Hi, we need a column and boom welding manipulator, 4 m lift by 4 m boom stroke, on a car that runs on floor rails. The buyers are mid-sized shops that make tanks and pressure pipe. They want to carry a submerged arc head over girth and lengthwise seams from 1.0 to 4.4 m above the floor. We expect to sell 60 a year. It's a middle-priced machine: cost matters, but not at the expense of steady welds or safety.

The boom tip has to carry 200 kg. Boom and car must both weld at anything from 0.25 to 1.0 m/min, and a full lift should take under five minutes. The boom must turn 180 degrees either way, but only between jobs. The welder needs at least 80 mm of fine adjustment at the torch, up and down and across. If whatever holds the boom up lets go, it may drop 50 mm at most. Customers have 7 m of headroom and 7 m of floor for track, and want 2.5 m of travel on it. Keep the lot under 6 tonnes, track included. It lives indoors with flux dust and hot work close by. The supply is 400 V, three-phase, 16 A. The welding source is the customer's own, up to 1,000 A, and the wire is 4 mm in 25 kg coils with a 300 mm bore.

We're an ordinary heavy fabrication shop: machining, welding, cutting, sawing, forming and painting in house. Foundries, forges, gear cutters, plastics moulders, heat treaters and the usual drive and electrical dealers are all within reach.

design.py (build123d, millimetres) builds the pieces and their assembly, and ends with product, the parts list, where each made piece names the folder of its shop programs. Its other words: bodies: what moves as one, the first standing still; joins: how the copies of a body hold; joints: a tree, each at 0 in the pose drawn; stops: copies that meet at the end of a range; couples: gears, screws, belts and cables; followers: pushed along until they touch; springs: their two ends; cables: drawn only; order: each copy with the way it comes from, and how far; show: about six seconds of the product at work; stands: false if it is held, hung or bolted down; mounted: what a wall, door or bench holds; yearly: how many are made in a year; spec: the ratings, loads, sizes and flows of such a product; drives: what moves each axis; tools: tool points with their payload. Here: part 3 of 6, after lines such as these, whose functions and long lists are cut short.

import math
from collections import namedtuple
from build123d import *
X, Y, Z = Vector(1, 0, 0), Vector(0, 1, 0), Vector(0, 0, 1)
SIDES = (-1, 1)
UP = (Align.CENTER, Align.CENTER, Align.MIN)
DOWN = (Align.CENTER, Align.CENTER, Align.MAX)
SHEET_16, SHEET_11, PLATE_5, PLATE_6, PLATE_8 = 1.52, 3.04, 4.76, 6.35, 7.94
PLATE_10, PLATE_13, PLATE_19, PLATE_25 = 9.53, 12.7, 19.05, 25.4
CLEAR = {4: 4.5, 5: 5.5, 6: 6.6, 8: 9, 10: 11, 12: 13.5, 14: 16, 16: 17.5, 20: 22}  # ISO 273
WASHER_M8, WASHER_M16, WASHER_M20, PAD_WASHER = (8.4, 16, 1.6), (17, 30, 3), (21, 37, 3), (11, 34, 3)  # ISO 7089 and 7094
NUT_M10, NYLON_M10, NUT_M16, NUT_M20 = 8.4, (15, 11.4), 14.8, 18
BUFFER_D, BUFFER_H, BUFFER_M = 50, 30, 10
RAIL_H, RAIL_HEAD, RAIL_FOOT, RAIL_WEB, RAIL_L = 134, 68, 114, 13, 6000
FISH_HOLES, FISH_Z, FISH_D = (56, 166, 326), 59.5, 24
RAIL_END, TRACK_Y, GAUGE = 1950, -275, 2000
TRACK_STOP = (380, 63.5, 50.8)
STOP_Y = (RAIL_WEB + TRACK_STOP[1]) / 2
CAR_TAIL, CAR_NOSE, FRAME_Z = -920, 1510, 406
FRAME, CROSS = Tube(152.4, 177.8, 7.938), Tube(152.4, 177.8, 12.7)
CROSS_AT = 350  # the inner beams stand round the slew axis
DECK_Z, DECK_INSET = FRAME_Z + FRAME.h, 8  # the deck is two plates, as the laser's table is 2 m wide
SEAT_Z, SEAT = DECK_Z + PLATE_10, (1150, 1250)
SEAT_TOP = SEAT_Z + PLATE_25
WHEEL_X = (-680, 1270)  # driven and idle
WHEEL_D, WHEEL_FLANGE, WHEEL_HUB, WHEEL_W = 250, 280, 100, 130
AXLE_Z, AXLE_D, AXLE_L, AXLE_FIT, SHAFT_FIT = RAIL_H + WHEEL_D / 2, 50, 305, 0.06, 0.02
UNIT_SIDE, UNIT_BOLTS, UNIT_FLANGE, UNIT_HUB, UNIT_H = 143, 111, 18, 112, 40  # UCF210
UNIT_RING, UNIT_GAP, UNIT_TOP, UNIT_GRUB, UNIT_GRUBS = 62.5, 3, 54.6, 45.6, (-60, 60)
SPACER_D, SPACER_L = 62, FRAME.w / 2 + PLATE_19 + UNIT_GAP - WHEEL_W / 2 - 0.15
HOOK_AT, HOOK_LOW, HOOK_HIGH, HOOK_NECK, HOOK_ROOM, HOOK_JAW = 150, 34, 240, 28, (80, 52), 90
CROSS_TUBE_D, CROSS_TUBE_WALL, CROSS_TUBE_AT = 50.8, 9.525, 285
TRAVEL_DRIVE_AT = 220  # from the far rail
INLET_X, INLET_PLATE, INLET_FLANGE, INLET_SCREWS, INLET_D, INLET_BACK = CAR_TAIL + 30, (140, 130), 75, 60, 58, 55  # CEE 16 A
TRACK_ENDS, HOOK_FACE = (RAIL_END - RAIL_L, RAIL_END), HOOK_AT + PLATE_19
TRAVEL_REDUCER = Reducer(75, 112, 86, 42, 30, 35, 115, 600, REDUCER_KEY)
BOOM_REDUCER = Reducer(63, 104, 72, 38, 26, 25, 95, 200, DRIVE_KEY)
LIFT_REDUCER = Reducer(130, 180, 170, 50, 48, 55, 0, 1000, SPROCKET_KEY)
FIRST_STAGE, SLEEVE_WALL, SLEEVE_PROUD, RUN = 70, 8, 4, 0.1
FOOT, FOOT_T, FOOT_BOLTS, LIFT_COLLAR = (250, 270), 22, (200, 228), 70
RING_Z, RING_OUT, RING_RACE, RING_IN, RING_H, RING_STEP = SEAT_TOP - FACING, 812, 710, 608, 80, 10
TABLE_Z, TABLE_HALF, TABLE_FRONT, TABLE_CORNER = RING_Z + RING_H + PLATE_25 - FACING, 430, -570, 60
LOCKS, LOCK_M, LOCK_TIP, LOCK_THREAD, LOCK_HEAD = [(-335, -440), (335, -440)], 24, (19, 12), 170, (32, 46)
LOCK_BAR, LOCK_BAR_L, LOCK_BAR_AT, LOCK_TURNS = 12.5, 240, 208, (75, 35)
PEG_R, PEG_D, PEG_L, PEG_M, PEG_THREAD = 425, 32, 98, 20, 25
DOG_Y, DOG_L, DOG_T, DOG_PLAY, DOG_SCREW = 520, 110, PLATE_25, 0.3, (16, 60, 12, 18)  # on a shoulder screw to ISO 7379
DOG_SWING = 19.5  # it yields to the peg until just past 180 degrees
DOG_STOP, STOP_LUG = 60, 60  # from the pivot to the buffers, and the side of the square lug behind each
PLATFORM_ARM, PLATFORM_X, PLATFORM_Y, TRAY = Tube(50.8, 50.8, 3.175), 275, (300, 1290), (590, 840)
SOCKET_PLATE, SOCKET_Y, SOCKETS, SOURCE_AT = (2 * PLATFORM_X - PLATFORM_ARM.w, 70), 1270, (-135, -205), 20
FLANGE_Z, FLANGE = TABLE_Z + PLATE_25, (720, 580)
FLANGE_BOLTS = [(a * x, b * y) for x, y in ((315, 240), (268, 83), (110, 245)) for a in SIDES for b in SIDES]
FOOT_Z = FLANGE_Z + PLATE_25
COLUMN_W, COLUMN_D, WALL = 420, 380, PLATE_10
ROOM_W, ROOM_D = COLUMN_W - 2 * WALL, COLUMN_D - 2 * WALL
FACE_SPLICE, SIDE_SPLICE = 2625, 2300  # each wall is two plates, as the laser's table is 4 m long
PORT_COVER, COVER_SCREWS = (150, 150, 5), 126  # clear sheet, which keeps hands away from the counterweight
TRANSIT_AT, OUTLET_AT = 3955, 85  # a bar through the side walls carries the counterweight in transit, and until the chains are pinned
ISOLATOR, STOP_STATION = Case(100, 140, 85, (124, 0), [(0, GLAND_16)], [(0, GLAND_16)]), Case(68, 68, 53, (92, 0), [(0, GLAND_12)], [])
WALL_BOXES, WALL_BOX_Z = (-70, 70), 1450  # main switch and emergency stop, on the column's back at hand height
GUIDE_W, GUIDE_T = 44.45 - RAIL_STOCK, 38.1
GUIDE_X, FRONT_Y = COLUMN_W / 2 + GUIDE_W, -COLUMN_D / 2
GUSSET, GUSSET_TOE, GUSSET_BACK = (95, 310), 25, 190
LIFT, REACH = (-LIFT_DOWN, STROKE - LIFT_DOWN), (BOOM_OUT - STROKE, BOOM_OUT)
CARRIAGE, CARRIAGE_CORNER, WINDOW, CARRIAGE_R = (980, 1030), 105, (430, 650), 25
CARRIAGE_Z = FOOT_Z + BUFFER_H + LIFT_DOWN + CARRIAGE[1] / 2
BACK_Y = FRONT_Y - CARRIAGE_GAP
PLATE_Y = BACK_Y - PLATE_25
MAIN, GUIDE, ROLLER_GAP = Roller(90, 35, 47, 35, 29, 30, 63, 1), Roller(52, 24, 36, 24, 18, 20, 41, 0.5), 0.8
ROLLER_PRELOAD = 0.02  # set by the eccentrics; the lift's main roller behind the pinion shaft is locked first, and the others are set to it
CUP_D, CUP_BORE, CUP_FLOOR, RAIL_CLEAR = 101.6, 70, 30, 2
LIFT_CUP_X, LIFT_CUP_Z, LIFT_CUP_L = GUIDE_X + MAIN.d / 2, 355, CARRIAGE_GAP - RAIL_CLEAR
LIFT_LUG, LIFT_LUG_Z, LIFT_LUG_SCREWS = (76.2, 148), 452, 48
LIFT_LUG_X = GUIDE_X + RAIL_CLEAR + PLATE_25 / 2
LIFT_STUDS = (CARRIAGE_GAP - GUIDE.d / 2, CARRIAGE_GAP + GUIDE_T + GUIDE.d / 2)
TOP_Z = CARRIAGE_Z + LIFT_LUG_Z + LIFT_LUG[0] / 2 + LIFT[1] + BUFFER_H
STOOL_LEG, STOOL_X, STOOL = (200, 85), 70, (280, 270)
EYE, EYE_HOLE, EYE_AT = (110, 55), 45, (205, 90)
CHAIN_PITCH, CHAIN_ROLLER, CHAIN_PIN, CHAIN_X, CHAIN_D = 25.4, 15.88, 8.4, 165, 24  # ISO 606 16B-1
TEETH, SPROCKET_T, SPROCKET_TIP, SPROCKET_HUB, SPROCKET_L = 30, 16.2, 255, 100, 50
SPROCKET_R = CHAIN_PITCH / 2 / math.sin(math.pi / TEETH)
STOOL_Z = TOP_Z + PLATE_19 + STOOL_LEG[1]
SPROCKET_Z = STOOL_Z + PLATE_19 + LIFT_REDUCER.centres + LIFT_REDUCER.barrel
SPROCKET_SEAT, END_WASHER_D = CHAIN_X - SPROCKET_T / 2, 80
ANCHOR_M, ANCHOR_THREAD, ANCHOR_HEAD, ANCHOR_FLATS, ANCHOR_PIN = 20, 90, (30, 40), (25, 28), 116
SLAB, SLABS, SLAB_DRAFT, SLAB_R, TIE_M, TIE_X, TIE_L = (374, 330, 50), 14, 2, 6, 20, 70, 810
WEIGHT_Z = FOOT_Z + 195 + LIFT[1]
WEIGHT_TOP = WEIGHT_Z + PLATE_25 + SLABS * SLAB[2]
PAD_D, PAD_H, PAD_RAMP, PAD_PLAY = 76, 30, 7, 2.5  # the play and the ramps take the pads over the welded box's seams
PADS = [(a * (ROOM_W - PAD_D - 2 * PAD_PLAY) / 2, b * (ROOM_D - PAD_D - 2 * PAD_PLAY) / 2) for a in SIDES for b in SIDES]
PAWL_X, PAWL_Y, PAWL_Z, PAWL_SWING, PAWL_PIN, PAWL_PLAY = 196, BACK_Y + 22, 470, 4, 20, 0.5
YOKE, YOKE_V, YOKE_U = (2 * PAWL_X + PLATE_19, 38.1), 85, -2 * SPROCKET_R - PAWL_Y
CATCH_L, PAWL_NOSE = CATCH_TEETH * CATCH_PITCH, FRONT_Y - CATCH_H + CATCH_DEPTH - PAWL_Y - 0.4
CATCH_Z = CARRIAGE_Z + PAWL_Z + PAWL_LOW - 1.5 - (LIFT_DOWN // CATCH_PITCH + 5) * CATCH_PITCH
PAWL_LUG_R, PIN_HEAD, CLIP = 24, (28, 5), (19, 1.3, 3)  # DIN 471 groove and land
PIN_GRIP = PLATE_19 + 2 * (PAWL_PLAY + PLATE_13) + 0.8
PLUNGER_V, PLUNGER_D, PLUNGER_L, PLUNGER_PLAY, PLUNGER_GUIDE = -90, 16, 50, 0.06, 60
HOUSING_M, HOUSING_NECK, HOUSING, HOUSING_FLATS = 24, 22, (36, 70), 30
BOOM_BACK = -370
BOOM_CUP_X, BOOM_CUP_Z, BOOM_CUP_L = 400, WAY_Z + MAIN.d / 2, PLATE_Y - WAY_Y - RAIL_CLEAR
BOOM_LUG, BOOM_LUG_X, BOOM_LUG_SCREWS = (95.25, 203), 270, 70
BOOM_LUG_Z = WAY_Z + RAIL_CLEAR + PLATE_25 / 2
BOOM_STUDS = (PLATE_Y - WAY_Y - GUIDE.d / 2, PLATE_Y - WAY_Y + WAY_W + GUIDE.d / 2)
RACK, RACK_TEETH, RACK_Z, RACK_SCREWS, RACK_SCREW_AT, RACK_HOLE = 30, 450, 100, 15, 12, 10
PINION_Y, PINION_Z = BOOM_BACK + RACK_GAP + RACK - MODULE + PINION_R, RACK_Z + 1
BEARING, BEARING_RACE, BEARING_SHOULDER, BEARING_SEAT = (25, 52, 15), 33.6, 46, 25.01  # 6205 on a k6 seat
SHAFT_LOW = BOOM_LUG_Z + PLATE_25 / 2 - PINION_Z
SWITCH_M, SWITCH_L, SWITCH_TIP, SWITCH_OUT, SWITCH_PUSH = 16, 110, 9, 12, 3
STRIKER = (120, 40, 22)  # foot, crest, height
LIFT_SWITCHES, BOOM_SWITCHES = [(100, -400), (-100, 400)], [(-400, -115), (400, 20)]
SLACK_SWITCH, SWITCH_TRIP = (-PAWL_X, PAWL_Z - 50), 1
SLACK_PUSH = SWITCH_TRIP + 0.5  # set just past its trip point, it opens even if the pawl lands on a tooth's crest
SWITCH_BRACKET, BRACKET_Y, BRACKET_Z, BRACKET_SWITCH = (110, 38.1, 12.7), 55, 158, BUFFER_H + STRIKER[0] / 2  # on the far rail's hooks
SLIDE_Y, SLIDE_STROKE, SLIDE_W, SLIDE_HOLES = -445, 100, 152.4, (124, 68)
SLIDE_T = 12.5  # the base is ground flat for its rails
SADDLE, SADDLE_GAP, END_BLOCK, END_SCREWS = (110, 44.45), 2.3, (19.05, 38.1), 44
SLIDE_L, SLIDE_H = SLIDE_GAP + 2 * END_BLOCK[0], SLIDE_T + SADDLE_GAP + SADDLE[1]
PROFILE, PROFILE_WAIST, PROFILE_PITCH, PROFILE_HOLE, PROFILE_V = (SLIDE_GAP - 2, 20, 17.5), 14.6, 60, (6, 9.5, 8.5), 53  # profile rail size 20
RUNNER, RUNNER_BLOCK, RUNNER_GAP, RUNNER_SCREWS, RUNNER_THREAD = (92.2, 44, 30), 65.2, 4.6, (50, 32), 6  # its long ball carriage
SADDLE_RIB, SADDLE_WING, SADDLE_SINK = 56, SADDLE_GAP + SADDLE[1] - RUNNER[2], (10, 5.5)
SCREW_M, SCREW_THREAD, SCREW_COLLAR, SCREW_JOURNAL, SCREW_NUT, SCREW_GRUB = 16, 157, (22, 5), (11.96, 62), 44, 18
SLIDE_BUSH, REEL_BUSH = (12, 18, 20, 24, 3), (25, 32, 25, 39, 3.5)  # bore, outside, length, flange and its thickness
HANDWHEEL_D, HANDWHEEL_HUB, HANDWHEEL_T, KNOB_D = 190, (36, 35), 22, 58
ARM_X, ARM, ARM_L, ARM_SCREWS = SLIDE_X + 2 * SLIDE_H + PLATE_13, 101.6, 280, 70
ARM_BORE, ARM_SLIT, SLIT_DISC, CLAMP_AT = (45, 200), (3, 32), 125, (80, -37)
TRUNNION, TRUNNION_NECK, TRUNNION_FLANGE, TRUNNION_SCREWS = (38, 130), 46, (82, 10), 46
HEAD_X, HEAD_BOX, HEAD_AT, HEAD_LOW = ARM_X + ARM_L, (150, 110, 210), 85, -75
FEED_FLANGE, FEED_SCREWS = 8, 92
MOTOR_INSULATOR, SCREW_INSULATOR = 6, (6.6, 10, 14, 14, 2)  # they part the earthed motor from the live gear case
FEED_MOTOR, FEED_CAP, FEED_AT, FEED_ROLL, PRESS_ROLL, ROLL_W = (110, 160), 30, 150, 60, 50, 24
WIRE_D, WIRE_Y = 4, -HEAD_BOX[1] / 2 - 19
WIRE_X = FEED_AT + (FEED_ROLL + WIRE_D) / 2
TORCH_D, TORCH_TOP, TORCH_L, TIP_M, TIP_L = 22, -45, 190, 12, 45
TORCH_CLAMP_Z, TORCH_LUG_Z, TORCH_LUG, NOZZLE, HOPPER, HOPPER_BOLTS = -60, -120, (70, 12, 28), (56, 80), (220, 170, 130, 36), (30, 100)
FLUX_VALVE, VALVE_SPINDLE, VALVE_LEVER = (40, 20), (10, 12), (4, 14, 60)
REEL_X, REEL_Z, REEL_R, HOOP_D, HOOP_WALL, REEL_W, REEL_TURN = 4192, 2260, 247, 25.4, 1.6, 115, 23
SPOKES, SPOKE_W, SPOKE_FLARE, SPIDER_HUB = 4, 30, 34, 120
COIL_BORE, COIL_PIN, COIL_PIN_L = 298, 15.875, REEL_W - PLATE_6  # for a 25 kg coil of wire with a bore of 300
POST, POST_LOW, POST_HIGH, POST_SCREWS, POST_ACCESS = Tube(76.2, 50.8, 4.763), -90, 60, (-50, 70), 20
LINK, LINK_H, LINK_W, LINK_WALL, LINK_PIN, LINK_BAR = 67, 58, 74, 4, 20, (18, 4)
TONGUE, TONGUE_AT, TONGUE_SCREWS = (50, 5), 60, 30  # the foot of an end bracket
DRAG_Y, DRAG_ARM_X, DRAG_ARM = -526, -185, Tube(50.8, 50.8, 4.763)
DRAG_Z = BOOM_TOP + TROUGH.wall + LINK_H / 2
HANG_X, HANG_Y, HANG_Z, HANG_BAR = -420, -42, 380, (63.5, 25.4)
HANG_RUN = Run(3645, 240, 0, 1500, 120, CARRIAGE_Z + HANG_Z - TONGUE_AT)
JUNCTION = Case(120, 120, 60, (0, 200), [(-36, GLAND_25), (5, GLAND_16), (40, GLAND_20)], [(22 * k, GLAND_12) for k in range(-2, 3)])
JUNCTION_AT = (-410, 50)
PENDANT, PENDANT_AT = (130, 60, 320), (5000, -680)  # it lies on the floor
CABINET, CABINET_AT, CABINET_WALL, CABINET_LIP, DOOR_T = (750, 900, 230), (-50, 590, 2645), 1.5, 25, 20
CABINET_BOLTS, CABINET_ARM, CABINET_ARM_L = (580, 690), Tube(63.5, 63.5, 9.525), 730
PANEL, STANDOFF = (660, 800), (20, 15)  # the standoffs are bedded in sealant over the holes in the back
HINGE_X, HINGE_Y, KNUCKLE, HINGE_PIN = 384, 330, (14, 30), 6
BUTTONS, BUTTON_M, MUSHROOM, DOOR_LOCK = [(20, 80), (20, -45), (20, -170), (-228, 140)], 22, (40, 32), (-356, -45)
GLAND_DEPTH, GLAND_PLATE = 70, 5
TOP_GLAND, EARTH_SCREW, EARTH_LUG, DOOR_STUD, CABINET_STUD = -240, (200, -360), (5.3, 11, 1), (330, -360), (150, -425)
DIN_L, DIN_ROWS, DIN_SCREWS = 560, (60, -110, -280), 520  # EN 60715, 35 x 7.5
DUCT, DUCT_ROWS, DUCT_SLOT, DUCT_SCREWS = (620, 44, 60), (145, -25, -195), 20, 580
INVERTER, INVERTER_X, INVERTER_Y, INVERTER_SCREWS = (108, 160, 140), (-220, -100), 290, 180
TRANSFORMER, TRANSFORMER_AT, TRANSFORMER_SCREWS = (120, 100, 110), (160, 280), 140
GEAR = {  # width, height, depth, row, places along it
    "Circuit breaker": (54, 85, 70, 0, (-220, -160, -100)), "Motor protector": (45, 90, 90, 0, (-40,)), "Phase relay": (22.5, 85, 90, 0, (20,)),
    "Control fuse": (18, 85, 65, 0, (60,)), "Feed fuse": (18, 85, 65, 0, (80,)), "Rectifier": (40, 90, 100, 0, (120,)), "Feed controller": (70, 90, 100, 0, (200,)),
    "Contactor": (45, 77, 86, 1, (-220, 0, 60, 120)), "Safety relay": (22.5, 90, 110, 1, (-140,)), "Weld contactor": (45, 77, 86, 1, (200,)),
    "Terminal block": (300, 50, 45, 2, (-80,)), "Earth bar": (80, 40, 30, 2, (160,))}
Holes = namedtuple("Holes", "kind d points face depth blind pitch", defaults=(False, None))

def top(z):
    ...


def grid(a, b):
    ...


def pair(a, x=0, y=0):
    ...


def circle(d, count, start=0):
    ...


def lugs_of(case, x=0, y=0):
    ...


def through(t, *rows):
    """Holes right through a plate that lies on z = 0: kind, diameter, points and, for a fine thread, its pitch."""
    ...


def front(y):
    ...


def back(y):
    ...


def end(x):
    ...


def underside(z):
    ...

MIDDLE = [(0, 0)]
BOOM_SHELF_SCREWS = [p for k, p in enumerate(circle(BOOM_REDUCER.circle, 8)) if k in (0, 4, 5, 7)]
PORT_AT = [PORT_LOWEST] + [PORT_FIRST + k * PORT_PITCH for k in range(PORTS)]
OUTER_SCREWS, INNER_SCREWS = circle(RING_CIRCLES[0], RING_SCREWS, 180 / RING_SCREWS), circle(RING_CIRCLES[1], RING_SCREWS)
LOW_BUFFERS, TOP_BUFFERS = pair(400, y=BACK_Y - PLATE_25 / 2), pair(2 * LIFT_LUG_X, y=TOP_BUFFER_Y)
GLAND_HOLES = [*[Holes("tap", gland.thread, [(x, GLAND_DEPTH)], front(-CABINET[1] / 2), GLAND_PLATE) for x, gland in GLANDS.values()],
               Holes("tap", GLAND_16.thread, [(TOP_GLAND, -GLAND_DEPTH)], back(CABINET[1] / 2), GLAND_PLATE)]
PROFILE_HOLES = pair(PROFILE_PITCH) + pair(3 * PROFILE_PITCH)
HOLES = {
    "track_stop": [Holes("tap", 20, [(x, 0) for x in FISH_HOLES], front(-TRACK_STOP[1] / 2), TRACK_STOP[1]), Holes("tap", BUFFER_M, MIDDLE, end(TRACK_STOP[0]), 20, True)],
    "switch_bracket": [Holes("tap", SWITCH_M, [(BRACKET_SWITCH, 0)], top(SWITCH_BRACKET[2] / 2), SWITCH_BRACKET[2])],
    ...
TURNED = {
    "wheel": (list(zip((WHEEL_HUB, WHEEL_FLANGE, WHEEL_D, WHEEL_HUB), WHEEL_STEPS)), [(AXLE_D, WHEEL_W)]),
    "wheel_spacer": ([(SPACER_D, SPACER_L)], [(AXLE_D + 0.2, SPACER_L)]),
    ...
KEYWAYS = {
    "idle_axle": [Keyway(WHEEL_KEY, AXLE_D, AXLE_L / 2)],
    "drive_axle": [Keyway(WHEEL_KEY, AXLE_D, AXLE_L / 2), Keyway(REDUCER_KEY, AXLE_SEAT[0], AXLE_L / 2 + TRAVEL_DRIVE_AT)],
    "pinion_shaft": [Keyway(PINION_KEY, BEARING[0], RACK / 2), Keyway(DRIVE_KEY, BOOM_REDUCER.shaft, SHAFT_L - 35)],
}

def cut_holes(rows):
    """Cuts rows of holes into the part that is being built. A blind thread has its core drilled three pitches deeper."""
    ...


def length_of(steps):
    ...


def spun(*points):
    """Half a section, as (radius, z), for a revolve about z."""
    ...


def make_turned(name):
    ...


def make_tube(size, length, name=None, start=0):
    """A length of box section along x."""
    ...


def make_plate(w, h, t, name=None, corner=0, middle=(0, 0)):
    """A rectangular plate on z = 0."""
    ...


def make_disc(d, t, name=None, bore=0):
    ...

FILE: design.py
def make_pendant():
    """Its lead leaves toward +z, and its buttons look to -y."""
    with BuildPart() as pendant:
        Box(*PENDANT, align=DOWN)
        fillet(pendant.edges(), 12)
        Cone(18, 8, 40, align=UP)
        with Locations(front(-PENDANT[1] / 2)):
            with Locations((0, -42)):
                Cylinder(MUSHROOM[0] / 2, MUSHROOM[1], align=UP)  # emergency stop
            with Locations((0, -92)), GridLocations(36, 0, 3, 1):
                Cylinder(11, 16, align=UP)  # travel speed, wire speed, arc voltage
            with Locations((0, -210)), GridLocations(56, 38, 2, 5):
                Cylinder(14, 8, align=UP)  # lift, boom, car and wire, each both ways; weld start and stop
    return pendant.part


# ======================================================================== Torch slides and head

def make_slide_base():
    return make_plate(SLIDE_L, SLIDE_W, SLIDE_T, "slide_base", 4)


def make_slide_end_block():
    with BuildPart() as block:
        Box(SLIDE_W, END_BLOCK[1], END_BLOCK[0])
        cut_holes(HOLES["slide_end_block"])
    return block.part


def make_slide_saddle():
    with BuildPart() as saddle:
        Box(SADDLE[0], SADDLE_RIB, SADDLE[1])
        with Locations(top(SADDLE[1] / 2)):
            Box(SADDLE[0], SLIDE_W, SADDLE_WING, align=DOWN)
        cut_holes(HOLES["slide_saddle"])
    return saddle.part


def profile_section(play=0):
    _, w, h = PROFILE
    half = [(w / 2 + play, 0), (w / 2 + play, 0.45 * h), (PROFILE_WAIST / 2 + play, 0.58 * h), (PROFILE_WAIST / 2 + play, 0.68 * h), (w / 2 + play, 0.8 * h), (w / 2 + play, h + play)]
    with BuildSketch(Plane.YZ, mode=Mode.PRIVATE) as section:
        Polygon(*half, *[(-y, z) for y, z in half[::-1]], align=None)
    return section.sketch


def make_slide_rail():
    hole, head, sunk = PROFILE_HOLE
    with BuildPart() as rail:
        extrude(profile_section(), PROFILE[0] / 2, both=True)
        cut_holes(through(PROFILE[2], ("drill", hole, PROFILE_HOLES)) + [Holes("flat", head, PROFILE_HOLES, top(PROFILE[2]), sunk)])
    return rail.part


def make_slide_carriage():
    length, w, h = RUNNER
    with BuildPart() as carriage:
        with Locations(top(RUNNER_GAP)):
            Box(RUNNER_BLOCK, w, h - RUNNER_GAP, align=UP)
            Box(length, w - 1.5, h - RUNNER_GAP - 1.5, align=UP)  # end caps
        extrude(profile_section(RUN), length / 2, both=True, mode=Mode.SUBTRACT)
        cut_holes([Holes("drill", 5, grid(*RUNNER_SCREWS), top(h), RUNNER_THREAD)])
    return carriage.part


def make_lead_screw():
    return make_turned("lead_screw")


def wheel_bore():
    cut_holes([Holes("drill", SLIDE_BUSH[0], MIDDLE, underside(0), HANDWHEEL_HUB[1] + 6), Holes("drill", 6, [(0, SCREW_GRUB)], end(HANDWHEEL_HUB[0] / 2), HANDWHEEL_HUB[0] / 2)])


def make_handwheel():
    (hub, z), rim = HANDWHEEL_HUB, HANDWHEEL_D / 2
    with BuildPart() as wheel:
        revolve(spun((0, 0), (hub / 2, 0), (hub / 2, z + 8), (rim - HANDWHEEL_T / 2, z + 8), (rim - HANDWHEEL_T / 2, z + 14), (0, z + 14)), Axis.Z)
        with Locations(top(z + HANDWHEEL_T / 2)):
            Torus(rim - HANDWHEEL_T / 2, HANDWHEEL_T / 2)
        wheel_bore()
    return wheel.part


def make_slide_knob():
    with BuildPart() as knob:
        with Locations(top(HANDWHEEL_HUB[1] - 8)):
            Cylinder(KNOB_D / 2, HANDWHEEL_T + 4, align=UP)
        fillet(knob.edges().filter_by(GeomType.CIRCLE), 6)
        Cylinder(HANDWHEEL_HUB[0] / 2, HANDWHEEL_HUB[1], align=UP)
        with Locations(top(HANDWHEEL_HUB[1] + 5)), PolarLocations(KNOB_D / 2 + 2, 12):
            Cylinder(4, HANDWHEEL_T + 6, mode=Mode.SUBTRACT)  # flutes
        wheel_bore()
    return knob.part


def make_arm_flange():
    return make_plate(SADDLE[0], SLIDE_W, PLATE_13, "arm_flange", 6)


def make_head_arm():
    """It is slit on both sides along the deep bore, which leaves two springy jaws for the clamp nuts to close on the head's trunnion."""
    with BuildPart() as arm:
        Box(ARM_L, ARM, ARM, align=(Align.MIN, Align.CENTER, Align.CENTER))
        cut_holes(HOLES["head_arm"])
        with BuildSketch():
            with Locations(*[(ARM_L, s * (ARM / 2 + SLIT_DISC / 2 - ARM_SLIT[1])) for s in SIDES]):
                SlotCenterToCenter(2 * ARM_BORE[1], SLIT_DISC)
        extrude(amount=ARM_SLIT[0] / 2, both=True, mode=Mode.SUBTRACT)
    return arm.part


def make_clamp_nut():
    return make_turned("clamp_nut")


def make_insulating_sleeve():
    return make_turned("insulating_sleeve")


def make_head_trunnion():
    return make_turned("head_trunnion")


def make_wire_feeder():
    """The gear case with its pressure roll, straightening rolls and torch clamp."""
    face = -HEAD_BOX[1] / 2
    with BuildPart() as feeder:
        with Locations((HEAD_AT, 0, HEAD_LOW)):
            Box(*HEAD_BOX, align=(Align.MIN, Align.CENTER, Align.MIN))
        fillet(feeder.edges().filter_by(Axis.Y), 12)
        with Locations(front(face)):
            with Locations((WIRE_X + (WIRE_D + PRESS_ROLL) / 2, 0)):
                Cylinder(PRESS_ROLL / 2, face - WIRE_Y + ROLL_W / 2, align=UP)
            with Locations(*[(WIRE_X + s * (WIRE_D / 2 + 16), z) for s, z in ((1, 55), (-1, 83), (1, 111))]):
                Cylinder(16, face - WIRE_Y + ROLL_W / 3, align=UP)
        with Locations((WIRE_X, WIRE_Y, TORCH_CLAMP_Z)):
            Box(50, 2 * (face - WIRE_Y) + 4, 30)
        cut_holes([Holes("drill", TORCH_D, [(WIRE_X, WIRE_Y)], top(TORCH_TOP), 30), Holes("drill", 8, [(WIRE_X, TORCH_CLAMP_Z)], front(2 * WIRE_Y - face - 2), 12),
                   Holes("drill", 6, [(FEED_AT + x, y) for x, y in grid(FEED_SCREWS, FEED_SCREWS)], top(HEAD_LOW + HEAD_BOX[2]), 16),
                   Holes("drill", 8, grid(TRUNNION_SCREWS, TRUNNION_SCREWS), end(HEAD_AT + 18), 18),
                   Holes("drill", 20 + RUN, [(FEED_AT, 0)], front(face), 80), Holes("drill", 8, [(0, z) for z in HOPPER_BOLTS], end(HEAD_AT + HEAD_BOX[0]), 16)])
    return feeder.part


def make_feed_motor():
    with BuildPart() as motor:
        Cylinder(FEED_MOTOR[0] / 2, FEED_MOTOR[1], align=UP)
        with PolarLocations(FEED_MOTOR[0] / 2, 12), Locations((0, 0, 25)):
            Box(4, 8, FEED_MOTOR[1] - 50, align=UP, mode=Mode.SUBTRACT)
        Box(FEED_MOTOR[0] + 1, FEED_MOTOR[0] + 1, FEED_FLANGE, align=UP)
        cut_holes(through(FEED_FLANGE, ("drill", SCREW_INSULATOR[1], grid(FEED_SCREWS, FEED_SCREWS))) + [Holes("drill", 6, pair(FEED_MOTOR[0] / 2), top(FEED_MOTOR[1]), 16)])
    return motor.part


def make_motor_insulator():
    with BuildPart() as plate:
        Box(FEED_MOTOR[0] + 5, FEED_MOTOR[0] + 5, MOTOR_INSULATOR, align=UP)
        cut_holes(through(MOTOR_INSULATOR, ("drill", SCREW_INSULATOR[1], grid(FEED_SCREWS, FEED_SCREWS))))
    return plate.part


def make_feed_motor_cap():
    with BuildPart() as cap:
        Cylinder(FEED_MOTOR[0] / 2, FEED_CAP, align=UP)
        fillet(cap.edges().group_by(Axis.Z)[-1], 12)
        cut_holes(through(FEED_CAP, ("drill", CLEAR[6], pair(FEED_MOTOR[0] / 2))) + [Holes("flat", 11, pair(FEED_MOTOR[0] / 2), top(FEED_CAP), 7)])
    return cap.part


def make_feed_roll():
    with BuildPart() as roll:
        Cylinder(FEED_ROLL / 2, ROLL_W)
        with Locations(top(ROLL_W / 2 + 6)):
            Cylinder(10, ROLL_W + 6 + 7 + 80, align=DOWN)
    return roll.part


def make_torch():
    """Contact tube with its cable lug, flux nozzle and contact tip; it hangs from z = 0."""
    tube, (cone, high) = 2 * TORCH_L - TIP_L, NOZZLE
    with BuildPart() as torch:
        revolve(spun((WIRE_D / 2, 0), (TORCH_D / 2, 0), (TORCH_D / 2, high - tube - 20), (cone / 2, high - tube - 20), (cone / 2, -tube + 15), (TORCH_D / 2 + 4, -tube - 20),
                     (TIP_M / 2, -tube - 20), (TIP_M / 2 - 1, -tube - TIP_L), (WIRE_D / 2, -tube - TIP_L)), Axis.Z)
        with Locations((-TORCH_D / 2 + 3, 0, TORCH_LUG_Z)):
            Box(*TORCH_LUG, align=(Align.MAX, Align.CENTER, Align.CENTER))
        with Locations(Plane((cone / 2 - 10, 0, high - tube - 45), z_dir=(1, 0, 1))):
            Cylinder(12, 45, align=UP)  # flux inlet
    return torch.part


def make_flux_hopper():
    """Its axis lies on x = 0, and its bracket stands off toward -x."""
    d, high, cone, spout = HOPPER
    with BuildPart() as hopper:
        revolve(spun((spout / 2 - 6, -cone - 30), (spout / 2 - 4, -cone - 30), (spout / 2 - 4, -cone), (d / 2, 0), (d / 2, high), (d / 2 + 4, high), (d / 2 + 4, high + 8), (20, high + 20), (20, high + 35), (0, high + 35),
                     (0, high + 6), (d / 2 - 2, high - 2), (d / 2 - 2, 0), (spout / 2 - 6, -cone)), Axis.Z)
        with Locations((0, 0, -cone - 15)):
            Cylinder(FLUX_VALVE[0] / 2, FLUX_VALVE[1])
            with Locations(end(0)):
                Cylinder(VALVE_SPINDLE[0] / 2, FLUX_VALVE[0] / 2 + VALVE_SPINDLE[1], align=UP)
            with Locations((FLUX_VALVE[0] / 2 + VALVE_SPINDLE[1], 0, VALVE_LEVER[1] / 2)):
                Box(*VALVE_LEVER, align=DOWN)
            Cylinder(spout / 2 - 6, FLUX_VALVE[1], mode=Mode.SUBTRACT)
        with Locations((-d / 2 - 30, 0, 0)):
            with Locations((0, 0, -115)):
                Box(6, 50, 190, align=(Align.MIN, Align.CENTER, Align.MIN))
            with Locations((0, 0, 50)):
                Box(31.5, 20, 25, align=(Align.MIN, Align.CENTER, Align.MIN))
        cut_holes([Holes("drill", CLEAR[8], [(0, z) for z in (-100, -30)], end(-d / 2 - 24), 6)])
    return hopper.part


# ======================================================================== Wire reel

def make_reel_post():
    return make_tube(POST, REEL_Z - CARRIAGE_Z + POST_HIGH - POST_LOW, "reel_post", POST_LOW)


def make_reel_hoop():
    with BuildPart() as hoop:
        Torus(REEL_R, HOOP_D / 2)
        Torus(REEL_R, HOOP_D / 2 - HOOP_WALL, mode=Mode.SUBTRACT)
    return hoop.part


def make_reel_spider():
    rim = REEL_R - HOOP_D / 2
    with BuildPart() as spider:
        with BuildSketch() as outline:
            Circle(SPIDER_HUB / 2)
            with PolarLocations(0, SPOKES):
                Polygon((0, -SPOKE_W / 2), (rim - SPOKE_FLARE, -SPOKE_W / 2), (rim, -SPOKE_FLARE), (rim, SPOKE_FLARE), (rim - SPOKE_FLARE, SPOKE_W / 2), (0, SPOKE_W / 2), align=None)
            Circle(rim - 0.1, mode=Mode.INTERSECT)
            fillet([v for v in outline.vertices() if math.hypot(v.X, v.Y) < rim - 10], 30)
        extrude(amount=PLATE_6)
        cut_holes(HOLES["reel_spider"])
    return spider.part


def make_coil_pin():
    return make_disc(COIL_PIN, COIL_PIN_L, "coil_pin")


def make_reel_hub():
    return make_turned("reel_hub")


def make_reel_spindle():
    return make_turned("reel_spindle")


def make_spindle_insulator():
    return make_turned("spindle_insulator")


def make_drag_washer():
    return make_turned("drag_washer")


def make_reel_knob():
    return make_turned("reel_knob")


# ======================================================================== Cabinet
# Its back lies on z = 0, and y is up.

def hinge_knuckles(y):
    with Locations(*[back(s * HINGE_Y + y) for s in SIDES]), Locations((HINGE_X, -CABINET[2])):
        Cylinder(KNUCKLE[0] / 2, KNUCKLE[1], align=UP)
        with Locations((-8, -math.copysign(3, y + 1))):
            Box(10, 5, KNUCKLE[1], align=UP)
        Cylinder(HINGE_PIN / 2, KNUCKLE[1], align=UP, mode=Mode.SUBTRACT)


def make_cabinet():
    w, h, d = CABINET
    with BuildPart() as cabinet:
        Box(w, h, d, align=UP)
        with Locations(top(CABINET_WALL)):
            Box(w - 2 * CABINET_WALL, h - 2 * CABINET_WALL, d - 2 * CABINET_WALL, align=UP, mode=Mode.SUBTRACT)
            Box(w - 2 * CABINET_LIP, h - 2 * CABINET_LIP, d, align=UP, mode=Mode.SUBTRACT)
        with Locations(*[(-100, s * (h - GLAND_PLATE) / 2, GLAND_DEPTH) for s in SIDES]):
            Box(340, GLAND_PLATE, 70)  # gland plates
        with Locations((-w / 2 + 2, DOOR_LOCK[1], d)):
            Box(w / 2 + DOOR_LOCK[0] + 10, 36, 8, align=(Align.MIN, Align.CENTER, Align.MAX))  # the lock's keeper
        with Locations(CABINET_STUD):
            Cylinder(3, DOOR_T, align=UP)  # earth stud
        hinge_knuckles(-KNUCKLE[1])
        cut_holes([Holes("drill", CLEAR[8], grid(*CABINET_BOLTS), top(CABINET_WALL), CABINET_WALL), Holes("drill", 8, [DOOR_LOCK], top(d), 8), *GLAND_HOLES])
    return cabinet.part


def make_cabinet_door():
    w, h, d = CABINET
    with BuildPart() as door:
        with Locations(top(d)):
            Box(w - 4, h - 4, DOOR_T, align=UP)
            fillet(door.edges().group_by(Axis.Z)[-1], 3)
            Box(w - 4 - 2 * CABINET_WALL, h - 4 - 2 * CABINET_WALL, DOOR_T - CABINET_WALL, align=UP, mode=Mode.SUBTRACT)
        with Locations(top(d + DOOR_T)):
            with Locations(DOOR_LOCK):
                Cylinder(8, DOOR_T, align=DOWN)  # the lock's sleeve
            with Locations(DOOR_STUD):
                Cylinder(3, DOOR_T, align=DOWN)  # earth stud
        hinge_knuckles(0)
        cut_holes([Holes("drill", BUTTON_M + 0.3, BUTTONS, top(d + DOOR_T), CABINET_WALL), Holes("drill", CLEAR[8], [DOOR_LOCK], top(d + DOOR_T), DOOR_T)])
    return door.part


def make_hinge_pin():
    with BuildPart() as pin:
        Cylinder(HINGE_PIN / 2, 2 * KNUCKLE[1], align=DOWN)
        Cylinder(KNUCKLE[0] / 2, 3, align=UP)
    return pin.part


def make_door_lock():
    with BuildPart() as lock:
        Cylinder(12, 8, align=UP)
        Cylinder(4, DOOR_T + 14, align=DOWN)
        with BuildSketch(top(8)):
            RegularPolygon(4, 6, major_radius=False)
        extrude(amount=-5, mode=Mode.SUBTRACT)
    return lock.part


def make_button(d=29.5, height=12):
    with BuildPart() as button:
        with Locations(top(height)):
            Cylinder(d / 2, min(height, 19), align=DOWN)
        fillet(button.edges().group_by(Axis.Z)[-1], d / 6)
        Cylinder(14.75, max(height - 19, 4), align=UP)
        Cylinder(BUTTON_M / 2, 14, align=DOWN)
    return button.part


def make_contact_block():
    with BuildPart() as block:
        Box(30, 42, 46, align=DOWN)
        cut_holes([Holes("drill", BUTTON_M, MIDDLE, top(0), 16)])
    return block.part


def make_mounting_panel():
    return make_plate(*PANEL, SHEET_11, "mounting_panel", 6)


def make_panel_standoff():
    return make_turned("panel_standoff")


def make_din_rail():
    half = [(13.5, 0), (13.5, 6.5), (17.5, 6.5), (17.5, 7.5), (12.5, 7.5), (12.5, 1)]
    with BuildPart() as rail:
        with BuildSketch(Plane.YZ):
            Polygon(*half, *[(-y, z) for y, z in half[::-1]], align=None)
        extrude(amount=DIN_L / 2, both=True)
        cut_holes(through(1, ("drill", CLEAR[5], pair(DIN_SCREWS))))
    return rail.part


def make_duct():
    length, w, h = DUCT
    with BuildPart() as duct:
        Box(length, w, h, align=UP)
        with Locations(top(2)):
            Box(length, w - 4, h, align=UP, mode=Mode.SUBTRACT)
        with Locations(top(14)), GridLocations(DUCT_SLOT, 0, length // DUCT_SLOT - 2, 1):
            Box(DUCT_SLOT / 2, w, h, align=UP, mode=Mode.SUBTRACT)
        cut_holes(through(2, ("drill", CLEAR[5], pair(DUCT_SCREWS))))
    return duct.part


def make_switchgear(name):
    """A device whose foot clips round the rail."""
    w, h, d = GEAR[name][:3]
    with BuildPart() as device:
        with BuildSketch(Plane.YZ):
            half = [(13.6, 3), (h / 2, 3), (h / 2, 0.75 * d), (h / 4, 0.75 * d), (h / 4, d)]
            Polygon(*half, *[(-y, z) for y, z in half[::-1]], (-13.6, 6.5), (-17.5, 6.5), (-17.5, 7.5), (17.5, 7.5), (17.5, 6.5), (13.6, 6.5), align=None)
        extrude(amount=w / 2, both=True)
        poles = max(round(w / 17), 1)
        cut_holes([Holes("flat", 6, [((k + 0.5) * w / poles - w / 2, s * 0.38 * h) for k in range(poles) for s in SIDES], top(0.75 * d), 6)])  # terminal screws
    return device.part

def make_inverter():
    w, h, d = INVERTER
    with BuildPart() as inverter:
        Box(w, h, d, align=UP)
        fillet(inverter.edges().group_by(Axis.Z)[-1], 6)
        Box(30, INVERTER_SCREWS + 14, 3, align=UP)
        with Locations((0, 30, d)):
            Box(70, 60, 6)  # keypad
        with Locations(top(3)), GridLocations(12, 0, 7, 1):
            Box(7, h, 14, align=UP, mode=Mode.SUBTRACT)  # between the fins
        cut_holes(through(3, ("drill", CLEAR[5], [(0, s * INVERTER_SCREWS / 2) for s in SIDES])))
    return inverter.part


def make_transformer():
    w, h, d = TRANSFORMER
    with BuildPart() as transformer:
        with Locations(top(d * 0.2)):
            Box(w * 0.66, h * 0.66, d * 0.8, align=UP)
            fillet(transformer.edges().group_by(Axis.Z)[-1], 10)
        Box(w, h, d * 0.65, align=UP)
        Box(TRANSFORMER_SCREWS + 14, 60, 3, align=UP)
        cut_holes(through(3, ("drill", CLEAR[5], pair(TRANSFORMER_SCREWS))))
    return transformer.part


# ======================================================================== Layout

PLACES, BODIES = {}, {}


def put(name, body, *places):
    """Notes where copies of a piece stand and what they move with, and gives their names."""
    before = len(PLACES.setdefault(name, []))
    PLACES[name] += places
    names = [f"{name}-{before + k + 1}" for k in range(len(places))]
    BODIES.setdefault(body, []).extend(names)
    return names


def placed(name, piece):
    return [place * piece for place in PLACES[name]]


def every(*names):
    return [f"{name}-{k + 1}" for name in names for k in range(len(PLACES[name]))]


def at(x, y, z, up=Z, along=X):
    return Location(Plane((x, y, z), x_dir=along, z_dir=up))


def upright(x, y, z, way):
    """The place of a plate that stands on edge, with its thickness going this way."""
    return at(x, y, z, way, Z.cross(way))


def on(place, points, z, up=Z):
    return [place * at(x, y, z, up) for x, y in points]


def tube_ends(name, start, stop):
    return [tube * at(x, 0, 0, along=s * X) for tube in PLACES[name] for s, x in zip(SIDES, (start, stop))]


def key_in(name, shaft, k):
    key, d, z = KEYWAYS[name][k]
    return shaft * Pos(d / 2 - key.shaft, 0, z)


def put_gland(size, body, place):
    return put(f"Gland M{size.thread}", body, place)


def gearmotor(name, size, place, fixed, output, box=Y):
    """Puts the parts of a gearmotor, with its terminal box looking this way, and gives the motor's place."""
    motor = place * at(size.radius + FIRST_STAGE, -size.centres, 0, -X, box.cross(-X))
    put(f"{name} reducer case", fixed, place)
    put(f"{name} worm wheel", output, place)
    put(f"{name} motor housing", fixed, motor)
    put(f"{name} motor cowl", fixed, motor)
    put(f"{name} motor rotor", f"{name.lower()} rotor", motor)
    return motor


ORIGIN = Location()

# ---- Track
RAILS_Y = {s: TRACK_Y + s * GAUGE / 2 for s in SIDES}
for s, y in RAILS_Y.items():
    put("Rail", "track", at(RAIL_END - RAIL_L, y, 0))
    for x, way in zip(TRACK_ENDS, SIDES[::-1]):
        put("Track stop", "track", at(x, y + s * STOP_Y, FISH_Z, along=way * X))
        put("Track buffer", "track", upright(x + way * TRACK_STOP[0], y + s * STOP_Y, FISH_Z, way * X))
        put("Track stop bolt", "track", *[at(x + way * a, y - s * RAIL_WEB / 2, FISH_Z, -s * Y) for a in FISH_HOLES])
STOP_TOP = FISH_Z + TRACK_STOP[2] / 2
put("Track striker", "track", *[upright(x - s * (TRACK_STOP[0] - STRIKER[0] / 2), RAILS_Y[1] + BRACKET_Y + PLATE_19 / 2, STOP_TOP, -Y) for s, x in zip(SIDES, TRACK_ENDS)])

# ---- Car
BEAM_Z = FRAME_Z + FRAME.h / 2
put("Side beam", "car", *[at((CAR_TAIL + CAR_NOSE) / 2, y, BEAM_Z, along=s * X) for s, y in RAILS_Y.items()])
put("End beam", "car", *[at(x - s * FRAME.w / 2, TRACK_Y, BEAM_Z, along=-s * Y) for s, x in zip(SIDES, (CAR_TAIL, CAR_NOSE))])
put("Cross beam", "car", *[at(s * CROSS_AT, RAILS_Y[-1] + FRAME.w / 2, BEAM_Z, along=Y) for s in SIDES])
put("Tie beam", "car", *[at(CROSS.w / 2 - CROSS_AT, s * CROSS_AT, BEAM_Z) for s in SIDES])
put("Tail deck", "car", at(0, 0, DECK_Z))
put("Nose deck", "car", at(0, 0, DECK_Z))
put("Ring seat", "car", at(0, 0, SEAT_Z))
put("Car ring", "car", at(0, 0, SEAT_Z))
INLET_Z = FRAME_Z - INLET_PLATE[1] / 2
INLET = upright(INLET_X - PLATE_5, 0, INLET_Z, -X)
put("Inlet plate", "car", upright(INLET_X, 0, INLET_Z, -X))
put("Supply inlet", "car", INLET)
put("Inlet screw", "car", *on(INLET, grid(INLET_SCREWS, INLET_SCREWS), 6))
put("Switch bracket", "car", *[at(x + s * HOOK_FACE, RAILS_Y[1] + BRACKET_Y, BRACKET_Z, along=s * X) for s, x in zip(SIDES, WHEEL_X)])

WHEELS = []  # for each wheel its side, its body and its copies
for s, x, body in ((1, WHEEL_X[0], "driven wheels"), (-1, WHEEL_X[0], "driven wheels"), (1, WHEEL_X[1], "far idle wheel"), (-1, WHEEL_X[1], "near idle wheel")):
    y, kind, outer = RAILS_Y[s], "drive_axle" if x == WHEEL_X[0] else "idle_axle", math.copysign(1, x)
    axle = at(x, y + s * AXLE_L / 2, AXLE_Z, -s * Y)
    wheel = {"side": s, "body": body, "at": (x, y, AXLE_Z), "wheel": put("Wheel", body, at(x, y - s * WHEEL_W / 2, AXLE_Z, s * Y)),
             "axle": put("Drive axle" if x == WHEEL_X[0] else "Idle axle", body, axle), "keys": put("Wheel key", body, key_in(kind, axle, 0)),
             "hook": put("Rail hook", "car", upright(x + outer * HOOK_AT, y, 0, outer * X))}
    if (s, x) == (1, WHEEL_X[0]):
        wheel["keys"] += put("Reducer key", body, key_in(kind, axle, 1))
    for c in (-s, s):
        unit = upright(x, y + c * (FRAME.w / 2 + PLATE_19), AXLE_Z, c * Y)
        wheel[c] = {"cheek": put("Wheel cheek", "car", unit * Pos(0, 0, -PLATE_19)), "spacer": put("Wheel spacer", body, unit * Pos(0, 0, UNIT_GAP - SPACER_L)),
                    "unit": put("Wheel bearing housing", "car", unit) + put("Wheel bearing ring", body, unit),
                    "bolts": put("Wheel bearing bolt", "car", *on(unit, grid(UNIT_BOLTS, UNIT_BOLTS), UNIT_FLANGE)),
                    "grub": put("Axle set screw", body, *[unit * Rot(0, 0, angle) * at(0, (AXLE_FIT - AXLE_D) / 2 - 10, UNIT_GRUB, -Y) for angle in UNIT_GRUBS])}
    WHEELS.append(wheel)
put("Cross tube", "driven wheels", at(WHEEL_X[0], TRACK_Y, AXLE_Z, Y))
for _, y in HOLES["cross_tube"][0].points:
    put("Cross tube bolt", "driven wheels", upright(WHEEL_X[0] + CROSS_TUBE_D / 2, TRACK_Y + y, AXLE_Z, X))
    put("Cross tube nut", "driven wheels", upright(WHEEL_X[0] - CROSS_TUBE_D / 2, TRACK_Y + y, AXLE_Z, -X))
TRAVEL_DRIVE = upright(WHEEL_X[0], RAILS_Y[1] - TRAVEL_DRIVE_AT, AXLE_Z, -Y)
TRAVEL_MOTOR = gearmotor("Travel", TRAVEL_REDUCER, TRAVEL_DRIVE, "car", "driven wheels")
put("Torque plate", "car", TRAVEL_DRIVE * Pos(0, 0, TRAVEL_REDUCER.width / 2))
put("Torque plate washer", "car", *on(TRAVEL_DRIVE, circle(TRAVEL_REDUCER.circle, 4, 45), TRAVEL_REDUCER.width / 2 + PLATE_10))
put("Torque plate bolt", "car", *[p * Pos(0, 0, WASHER_M8[2]) for p in PLACES["Torque plate washer"]])

# ---- Slew
put("Slewing outer ring", "car", at(0, 0, RING_Z))
put("Outer ring screw", "car", *on(ORIGIN, OUTER_SCREWS, RING_Z + RING_H - RING_STEP))
DOG_PIVOT = at(0, DOG_Y, SEAT_TOP)
put("Stop dog", "stop dog", DOG_PIVOT * upright(DOG_T / 2, 0, 0, -X))
put("Dog screw", "car", DOG_PIVOT)
for s in SIDES:
    buffer = DOG_PIVOT * Rot(0, 0, s * DOG_SWING) * upright(s * (DOG_T / 2 + BUFFER_H), -DOG_STOP, STOP_LUG / 2, -s * X)
    put("Slew buffer", "car", buffer)
    put("Stop lug", "car", buffer * Pos(0, 0, -PLATE_19))
put("Slewing inner ring", "column", at(0, 0, RING_Z))
put("Table ring", "column", at(0, 0, TABLE_Z, -Z))
put("Turntable", "column", at(0, 0, TABLE_Z))
put("Inner ring screw", "column", *on(ORIGIN, INNER_SCREWS, FLANGE_Z))
put("Stop peg", "column", at(0, -PEG_R, TABLE_Z + length_of(TURNED["stop_peg"][0]) - PEG_L, -Z))
for k, ((x, y), turn) in enumerate(zip(LOCKS, LOCK_TURNS), 1):
    screw = at(x, y, SEAT_TOP) * Rot(0, 0, turn)
    put("Lock screw", f"lock {k}", screw)
    put("Lock bar", f"lock {k}", screw * upright(-LOCK_BAR_L / 2, 0, LOCK_BAR_AT, X))
TRAY_Z = FLANGE_Z + PLATFORM_ARM.h
put("Platform arm", "column", *[at(s * PLATFORM_X, PLATFORM_Y[0], TRAY_Z - PLATFORM_ARM.h / 2, along=Y) for s in SIDES])
put("Platform plug", "column", *tube_ends("Platform arm", 0, PLATFORM_Y[1] - PLATFORM_Y[0]))
put("Platform tray", "column", at(0, 0, TRAY_Z))
SOCKET_PANEL = upright(0, SOCKET_Y + PLATE_6, TRAY_Z - SOCKET_PLATE[1] / 2, -Y)
put("Socket plate", "column", SOCKET_PANEL)
for name, points in (("Welding socket", [(x, 0) for x in SOCKETS]), ("Source socket", [(SOURCE_AT, 0)])):
    put(name, "column", *on(SOCKET_PANEL, points, PLATE_6))
    put(f"{name} nut", "column", *on(SOCKET_PANEL, points, 0, -Z))

# ---- Column
put("Foot flange", "column", at(0, 0, FLANGE_Z))
put("Foot washer", "column", *on(ORIGIN, FLANGE_BOLTS, FOOT_Z))
put("Foot bolt", "column", *on(ORIGIN, FLANGE_BOLTS, FOOT_Z + WASHER_M20[2]))
for name, way in (("front", -Y), ("back", Y)):
    put(f"Lower {name} wall", "column", upright(0, way.Y * ROOM_D / 2, FOOT_Z, way))
    put(f"Upper {name} wall", "column", upright(0, way.Y * ROOM_D / 2, FOOT_Z + FACE_SPLICE, way))
for s in SIDES:
    put("Lower side wall", "column", upright(s * ROOM_W / 2, 0, FOOT_Z, s * X))
    put("Upper side wall", "column", upright(s * ROOM_W / 2, 0, FOOT_Z + SIDE_SPLICE, s * X))
    put("Column rail", "column", at(s * (GUIDE_X - GUIDE_W / 2), FRONT_Y + GUIDE_T / 2, FOOT_Z, s * Y, Z))
    put("Gusset", "column", upright(s * COLUMN_W / 2, s * PLATE_13 / 2, FOOT_Z, -s * Y), upright(s * GUSSET_BACK - PLATE_13 / 2, COLUMN_D / 2, FOOT_Z, X))
    put("Stool leg", "column", upright(s * STOOL_X - PLATE_19 / 2, FRONT_Y, TOP_Z + PLATE_19, X))
    put("Lifting eye", "column", upright(s * EYE_AT[0] - PLATE_19 / 2, EYE_AT[1], TOP_Z + PLATE_19, X))
    put("Cabinet arm", "column", at(CABINET_AT[0], COLUMN_D / 2, CABINET_AT[2] + s * CABINET_BOLTS[1] / 2 + CABINET_ARM.w * 0.6, -X, Y))
put("Safety rack", "column", *[at(s * PAWL_X - PLATE_13 / 2, FRONT_Y, CATCH_Z + k * CATCH_L, X, Z) for k in range(2) for s in SIDES])
put("Top plate", "column", at(0, 0, TOP_Z))
put("Wall grommet", "column", upright(0, COLUMN_D / 2, FOOT_Z + OUTLET_AT, Y))
put("Stool plate", "column", at(0, -SPROCKET_R, STOOL_Z))
put("Hanging chain arm", "column", at(-COLUMN_W / 2, HANG_Y + HANG_RUN.rise - (LINK_H + HANG_BAR[1]) / 2, HANG_RUN.fixed + TONGUE_AT, Y, -X))
put("Lift striker", "column", *[at(x - PLATE_19 / 2, FRONT_Y, CARRIAGE_Z + z + lift, X, Z) for (x, z), lift in zip(LIFT_SWITCHES, LIFT)])
put("Buffer", "column", *on(ORIGIN, LOW_BUFFERS, FOOT_Z), *on(ORIGIN, TOP_BUFFERS, TOP_Z, -Z))
for name, knob, case, x in zip(("Isolator", "Stop station"), ("Isolator handle", "Stop station button"), (ISOLATOR, STOP_STATION), WALL_BOXES):
    place = upright(x, COLUMN_D / 2, WALL_BOX_Z, Y)
    put(name, "column", place)
    put(knob, "column", place * Pos(0, 0, case.d))
    put("Wall box screw", "column", *on(place, lugs_of(case), 3))
for place in [*[upright(0, FRONT_Y, FOOT_Z + z, -Y) for z in PORT_AT], *[upright(s * COLUMN_W / 2, 0, FOOT_Z + TRANSIT_AT, s * X) for s in SIDES]]:  # the last two close the transit bar's holes
    put("Port cover", "column", place)
    put("Port cover screw", "column", *on(place, grid(COVER_SCREWS, COVER_SCREWS), PORT_COVER[2]))

# ---- Top drive
LIFT_DRIVE = upright(0, -SPROCKET_R, SPROCKET_Z, X)
LIFT_MOTOR = gearmotor("Lift", LIFT_REDUCER, LIFT_DRIVE, "column", "sprockets", -Z)
put("Lift brake", "column", LIFT_MOTOR)
put("Reducer foot bolt", "column", *on(PLACES["Stool plate"][0], grid(*FOOT_BOLTS[::-1]), PLATE_19 + FOOT_T))
for s in SIDES:
    sprocket = at(s * SPROCKET_SEAT, -SPROCKET_R, SPROCKET_Z, s * X, Y)
    put("Sprocket", "sprockets", sprocket)
    put("Sprocket washer", "sprockets", sprocket * Pos(0, 0, SPROCKET_L))
    put("Sprocket bolt", "sprockets", sprocket * Pos(0, 0, SPROCKET_L + PLATE_8))

# ---- Counterweight
put("Weight plate", "counterweight", at(0, 0, WEIGHT_Z), at(0, 0, WEIGHT_TOP))
put("Weight slab", "counterweight", *[at(0, 0, WEIGHT_Z + PLATE_25 + k * SLAB[2]) for k in range(SLABS)])
put("Tie rod", "counterweight", *on(ORIGIN, pair(2 * TIE_X), (WEIGHT_Z + WEIGHT_TOP + PLATE_25 + TIE_L) / 2))
for s, z in zip(SIDES, (WEIGHT_Z, WEIGHT_TOP + PLATE_25)):
    put("Tie washer", "counterweight", *on(ORIGIN, pair(2 * TIE_X), z, s * Z))
    put("Tie nut", "counterweight", *on(ORIGIN, pair(2 * TIE_X), z + s * WASHER_M20[2], s * Z))
    put("Weight pad", "counterweight", *on(ORIGIN, PADS, z, s * Z))
    put("Pad washer", "counterweight", *on(ORIGIN, PADS, z + s * PAD_H, s * Z))
    put("Pad bolt", "counterweight", *on(ORIGIN, PADS, z + s * (PAD_H + PAD_WASHER[2]), s * Z))
put("Chain anchor", "counterweight", *on(ORIGIN, pair(2 * CHAIN_X), WEIGHT_TOP + 2))
put("Anchor lock nut", "counterweight", *on(ORIGIN, pair(2 * CHAIN_X), WEIGHT_TOP + PLATE_25))

# ---- Carriage
PLATE_BACK, PLATE_FRONT = upright(0, BACK_Y, CARRIAGE_Z, -Y), upright(0, PLATE_Y, CARRIAGE_Z, -Y)
put("Carriage plate", "carriage", PLATE_BACK)
put("Carriage rib", "carriage", *[upright(a * BOOM_CUP_X + (b * (CUP_D + PLATE_19) + PLATE_19) / 2, PLATE_Y, CARRIAGE_Z, -X) for a in SIDES for b in SIDES])
put("Carriage stiffener", "carriage", *[at(0, PLATE_Y, CARRIAGE_Z + s * LIFT_LUG_Z - PLATE_19 / 2, along=-X) for s in SIDES])
ROLLERS = []  # for each roller its axis, the joint that turns it, the rail that it runs on and its copies


def roller(size, place, toward, grip, joint, rail):
    """Puts a roller into the hole at this place, and turns its eccentric until it presses on the rail, which lies toward +y or -y."""
    name, body = "Main" if size is MAIN else "Guide", f"roller {len(ROLLERS) + 1}"
    stud = place * Rot(0, 0, toward * math.degrees(math.asin(ROLLER_PRELOAD / size.offset))) * Pos(size.offset, 0, 0)
    ROLLERS.append({"body": body, "place": stud, "joint": joint, "rail": rail, "unit": put(f"{name} roller stud", "carriage", stud) + put(f"{name} roller ring", body, stud),
                    "nut": put(f"{name} roller nut", "carriage", stud * at(0, 0, -grip, -Z))})
    return ROLLERS[-1]


LIFT_MAINS, BOOM_MAINS, LUGS = [], [], {"lift": [], "boom": []}
for a in SIDES:
    for b in SIDES:
        column_rail, boom_rail = f"Column rail-{SIDES.index(a) + 1}", f"Boom rail-{SIDES.index(b) + 1}"
        cup_at = at(a * LIFT_CUP_X, BACK_Y, CARRIAGE_Z + b * LIFT_CUP_Z, Y, Z)
        put("Lift roller cup", "carriage", cup_at)
        LIFT_MAINS.append(roller(MAIN, cup_at * Pos(0, 0, LIFT_CUP_L), -a, CUP_FLOOR, "lift", column_rail))
        cup_at = at(a * BOOM_CUP_X, PLATE_Y, CARRIAGE_Z + b * BOOM_CUP_Z, -Y)
        put("Boom roller cup", "carriage", cup_at)
        BOOM_MAINS.append(roller(MAIN, cup_at * Pos(0, 0, BOOM_CUP_L), -b, CUP_FLOOR, "reach", boom_rail))
        lug = at(a * LIFT_LUG_X, BACK_Y, CARRIAGE_Z + b * LIFT_LUG_Z, -a * X, a * Z)
        LUGS["lift"].append({"way": a * X, "lug": put("Lift roller lug", "carriage", lug),
                             "rollers": [roller(GUIDE, lug * Pos(0, y, PLATE_25 / 2), -s, PLATE_25, "lift", column_rail) for s, y in zip(SIDES, LIFT_STUDS)],
                             "screws": put("Lug screw", "carriage", *[lug * at(x, -PLATE_25, 0, -Y) for x, _ in pair(LIFT_LUG_SCREWS)])})
        lug = at(a * BOOM_LUG_X, PLATE_Y, CARRIAGE_Z + b * BOOM_LUG_Z, -b * Z, b * X)
        LUGS["boom"].append({"way": b * Z, "lug": put("Pinion lug", "carriage", lug * Rot(0, 180, 0)) if a == b == 1 else put("Boom roller lug", "carriage", lug),
                             "rollers": [roller(GUIDE, lug * Pos(0, y, PLATE_25 / 2), -s, PLATE_25, "reach", boom_rail) for s, y in zip(SIDES, BOOM_STUDS)],
                             "screws": put("Lug screw", "carriage", *[lug * at(x, -PLATE_25, 0, -Y) for x, _ in pair(BOOM_LUG_SCREWS)])})

PIVOTS = [upright(s * PAWL_X, PAWL_Y, CARRIAGE_Z + PAWL_Z, X) for s in SIDES]
YOKE_AT = at(0, PAWL_Y + YOKE_U, CARRIAGE_Z + PAWL_Z + YOKE_V)
PLUNGERS = [upright(s * PAWL_X, BACK_Y, CARRIAGE_Z + PAWL_Z + PLUNGER_V, -Y) for s in SIDES]
put("Chain yoke", "pawls", YOKE_AT * Pos(-YOKE[0] / 2, 0, YOKE[1] / 2))
put("Chain anchor", "pawls", *on(YOKE_AT, pair(2 * CHAIN_X), -NUT_M20 - 8))
put("Anchor lock nut", "pawls", *on(YOKE_AT, pair(2 * CHAIN_X), YOKE[1]))
put("Anchor nut", "pawls", *on(YOKE_AT, pair(2 * CHAIN_X), 0, -Z))
for anchor, body in zip(PLACES["Chain anchor"], ("counterweight", "counterweight", "pawls", "pawls")):
    pin = anchor * at(0, 0, ANCHOR_PIN, along=math.copysign(1, anchor.position.X) * X)
    put("Lift chain", body, pin * Pos(0, 0, CHAIN_PITCH))
    put("Connecting link", body, pin)
    put("Closing plate", body, pin)
for k, (side, pivot, plunger) in enumerate(zip(SIDES, PIVOTS, PLUNGERS), 1):
    lugs = [pivot * Pos(0, 0, s * ((PLATE_19 + PLATE_13) / 2 + PAWL_PLAY) - PLATE_13 / 2) for s in SIDES]
    pin = pivot * at(0, 0, 0, -side * Z) * Pos(0, 0, PLATE_19 / 2 + PAWL_PLAY + PLATE_13 - PIN_GRIP - CLIP[1] - CLIP[2])  # its head looks to the middle
    put("Pawl", "pawls", pivot * Pos(0, 0, -PLATE_19 / 2))
    put("Pawl lug", "carriage", *lugs)
    put("Pawl pin", "carriage", pin)
    put("Pawl set screw", "carriage", *[lug * upright(0, -(PAWL_PIN - 0.05) / 2 - 12, PLATE_13 / 2, -Y) for lug in lugs])
    put("Pawl circlip", "carriage", pin * Pos(0, 0, CLIP[2]))
    put("Pawl plunger", f"pawl plunger {k}", plunger)
    put("Pawl spring", "carriage", plunger * Pos(0, 0, PLUNGER_L))
    put("Plunger housing", "carriage", plunger * Pos(0, 0, PLATE_25 - HOUSING_NECK))

SWITCH_REACH = STRIKER[2] - SWITCH_PUSH + SWITCH_OUT
SWITCHES = [  # what carries each switch, its place, what presses it, and how far it is pressed as drawn
    *[("carriage", upright(x, FRONT_Y - SWITCH_REACH, CARRIAGE_Z + z, Y), f"Lift striker-{k}", 0) for k, (x, z) in enumerate(LIFT_SWITCHES, 1)],
    *[("carriage", upright(x, BOOM_BACK + SWITCH_REACH, CARRIAGE_Z + z, -Y), f"Boom striker-{k}", 0) for k, (x, z) in enumerate(BOOM_SWITCHES, 1)],
    ("carriage", upright(SLACK_SWITCH[0], BACK_Y + SLACK_PUSH - SWITCH_OUT, CARRIAGE_Z + SLACK_SWITCH[1], Y), "Pawl-1", SLACK_PUSH),
    *[("car", bracket * at(BRACKET_SWITCH, 0, STOP_TOP + SWITCH_REACH - BRACKET_Z, -Z), f"Track striker-{k}", 0) for k, bracket in enumerate(PLACES["Switch bracket"], 1)]]
for k, (body, place, _, pressed) in enumerate(SWITCHES, 1):
    put("Limit switch", body, place)
    put("Switch plunger", f"switch {k}", place * Pos(0, 0, -pressed))
put("Switch nut", "carriage", *on(PLATE_FRONT, LIFT_SWITCHES, 0), *on(PLATE_BACK, BOOM_SWITCHES, 0, -Z), *on(PLATE_FRONT, [SLACK_SWITCH], 0))
put("Switch nut", "car", *[bracket * Pos(BRACKET_SWITCH, 0, SWITCH_BRACKET[2] / 2) for bracket in PLACES["Switch bracket"]])

SHELF_AT = at(BOOM_LUG_X, PINION_Y, CARRIAGE_Z + CARRIAGE[1] / 2)
BOOM_DRIVE = SHELF_AT * at(0, 0, PLATE_13 + BOOM_REDUCER.width / 2, -Z, -X)
BOOM_MOTOR = gearmotor("Boom", BOOM_REDUCER, BOOM_DRIVE, "carriage", "pinion", -Z)
PINION_AT = at(BOOM_LUG_X, PINION_Y, CARRIAGE_Z + PINION_Z, along=-X)
put("Drive shelf", "carriage", SHELF_AT)
put("Shelf bolt", "carriage", *on(SHELF_AT, BOOM_SHELF_SCREWS, 0, -Z))
put("Pinion", "pinion", PINION_AT)
put("Pinion spacer", "pinion", PINION_AT * Pos(0, 0, RACK))
put("Pinion bearing inner ring", "pinion", PINION_AT * Pos(0, 0, SHAFT_LOW - BEARING[2]))
put("Pinion bearing outer ring", "carriage", PINION_AT * Pos(0, 0, SHAFT_LOW - BEARING[2]))
put("Pinion shaft", "pinion", PINION_AT * Pos(0, 0, 1))
put("Pinion key", "pinion", key_in("pinion_shaft", PLACES["Pinion shaft"][0], 0))
put("Drive key", "pinion", key_in("pinion_shaft", PLACES["Pinion shaft"][0], 1))
put("Pinion washer", "pinion", PINION_AT * at(0, 0, 0, -Z))
put("Pinion screw", "pinion", PINION_AT * at(0, 0, -PLATE_5, -Z))

JUNCTION_PLACE = upright(JUNCTION_AT[0], BACK_Y, CARRIAGE_Z + JUNCTION_AT[1], Y)
BOOM_CHAIN, HANGING_CHAIN = upright(0, DRAG_Y, DRAG_Z, -Y), at(HANG_X, HANG_Y, 0, -X, Z)
put("Junction box", "carriage", JUNCTION_PLACE)
put("Junction screw", "carriage", *on(JUNCTION_PLACE, lugs_of(JUNCTION), 3))
put("Drag chain arm", "carriage", at(DRAG_ARM_X, PLATE_Y, CARRIAGE_Z + LIFT_LUG_Z + (PLATE_19 + DRAG_ARM.h) / 2, along=-Y))
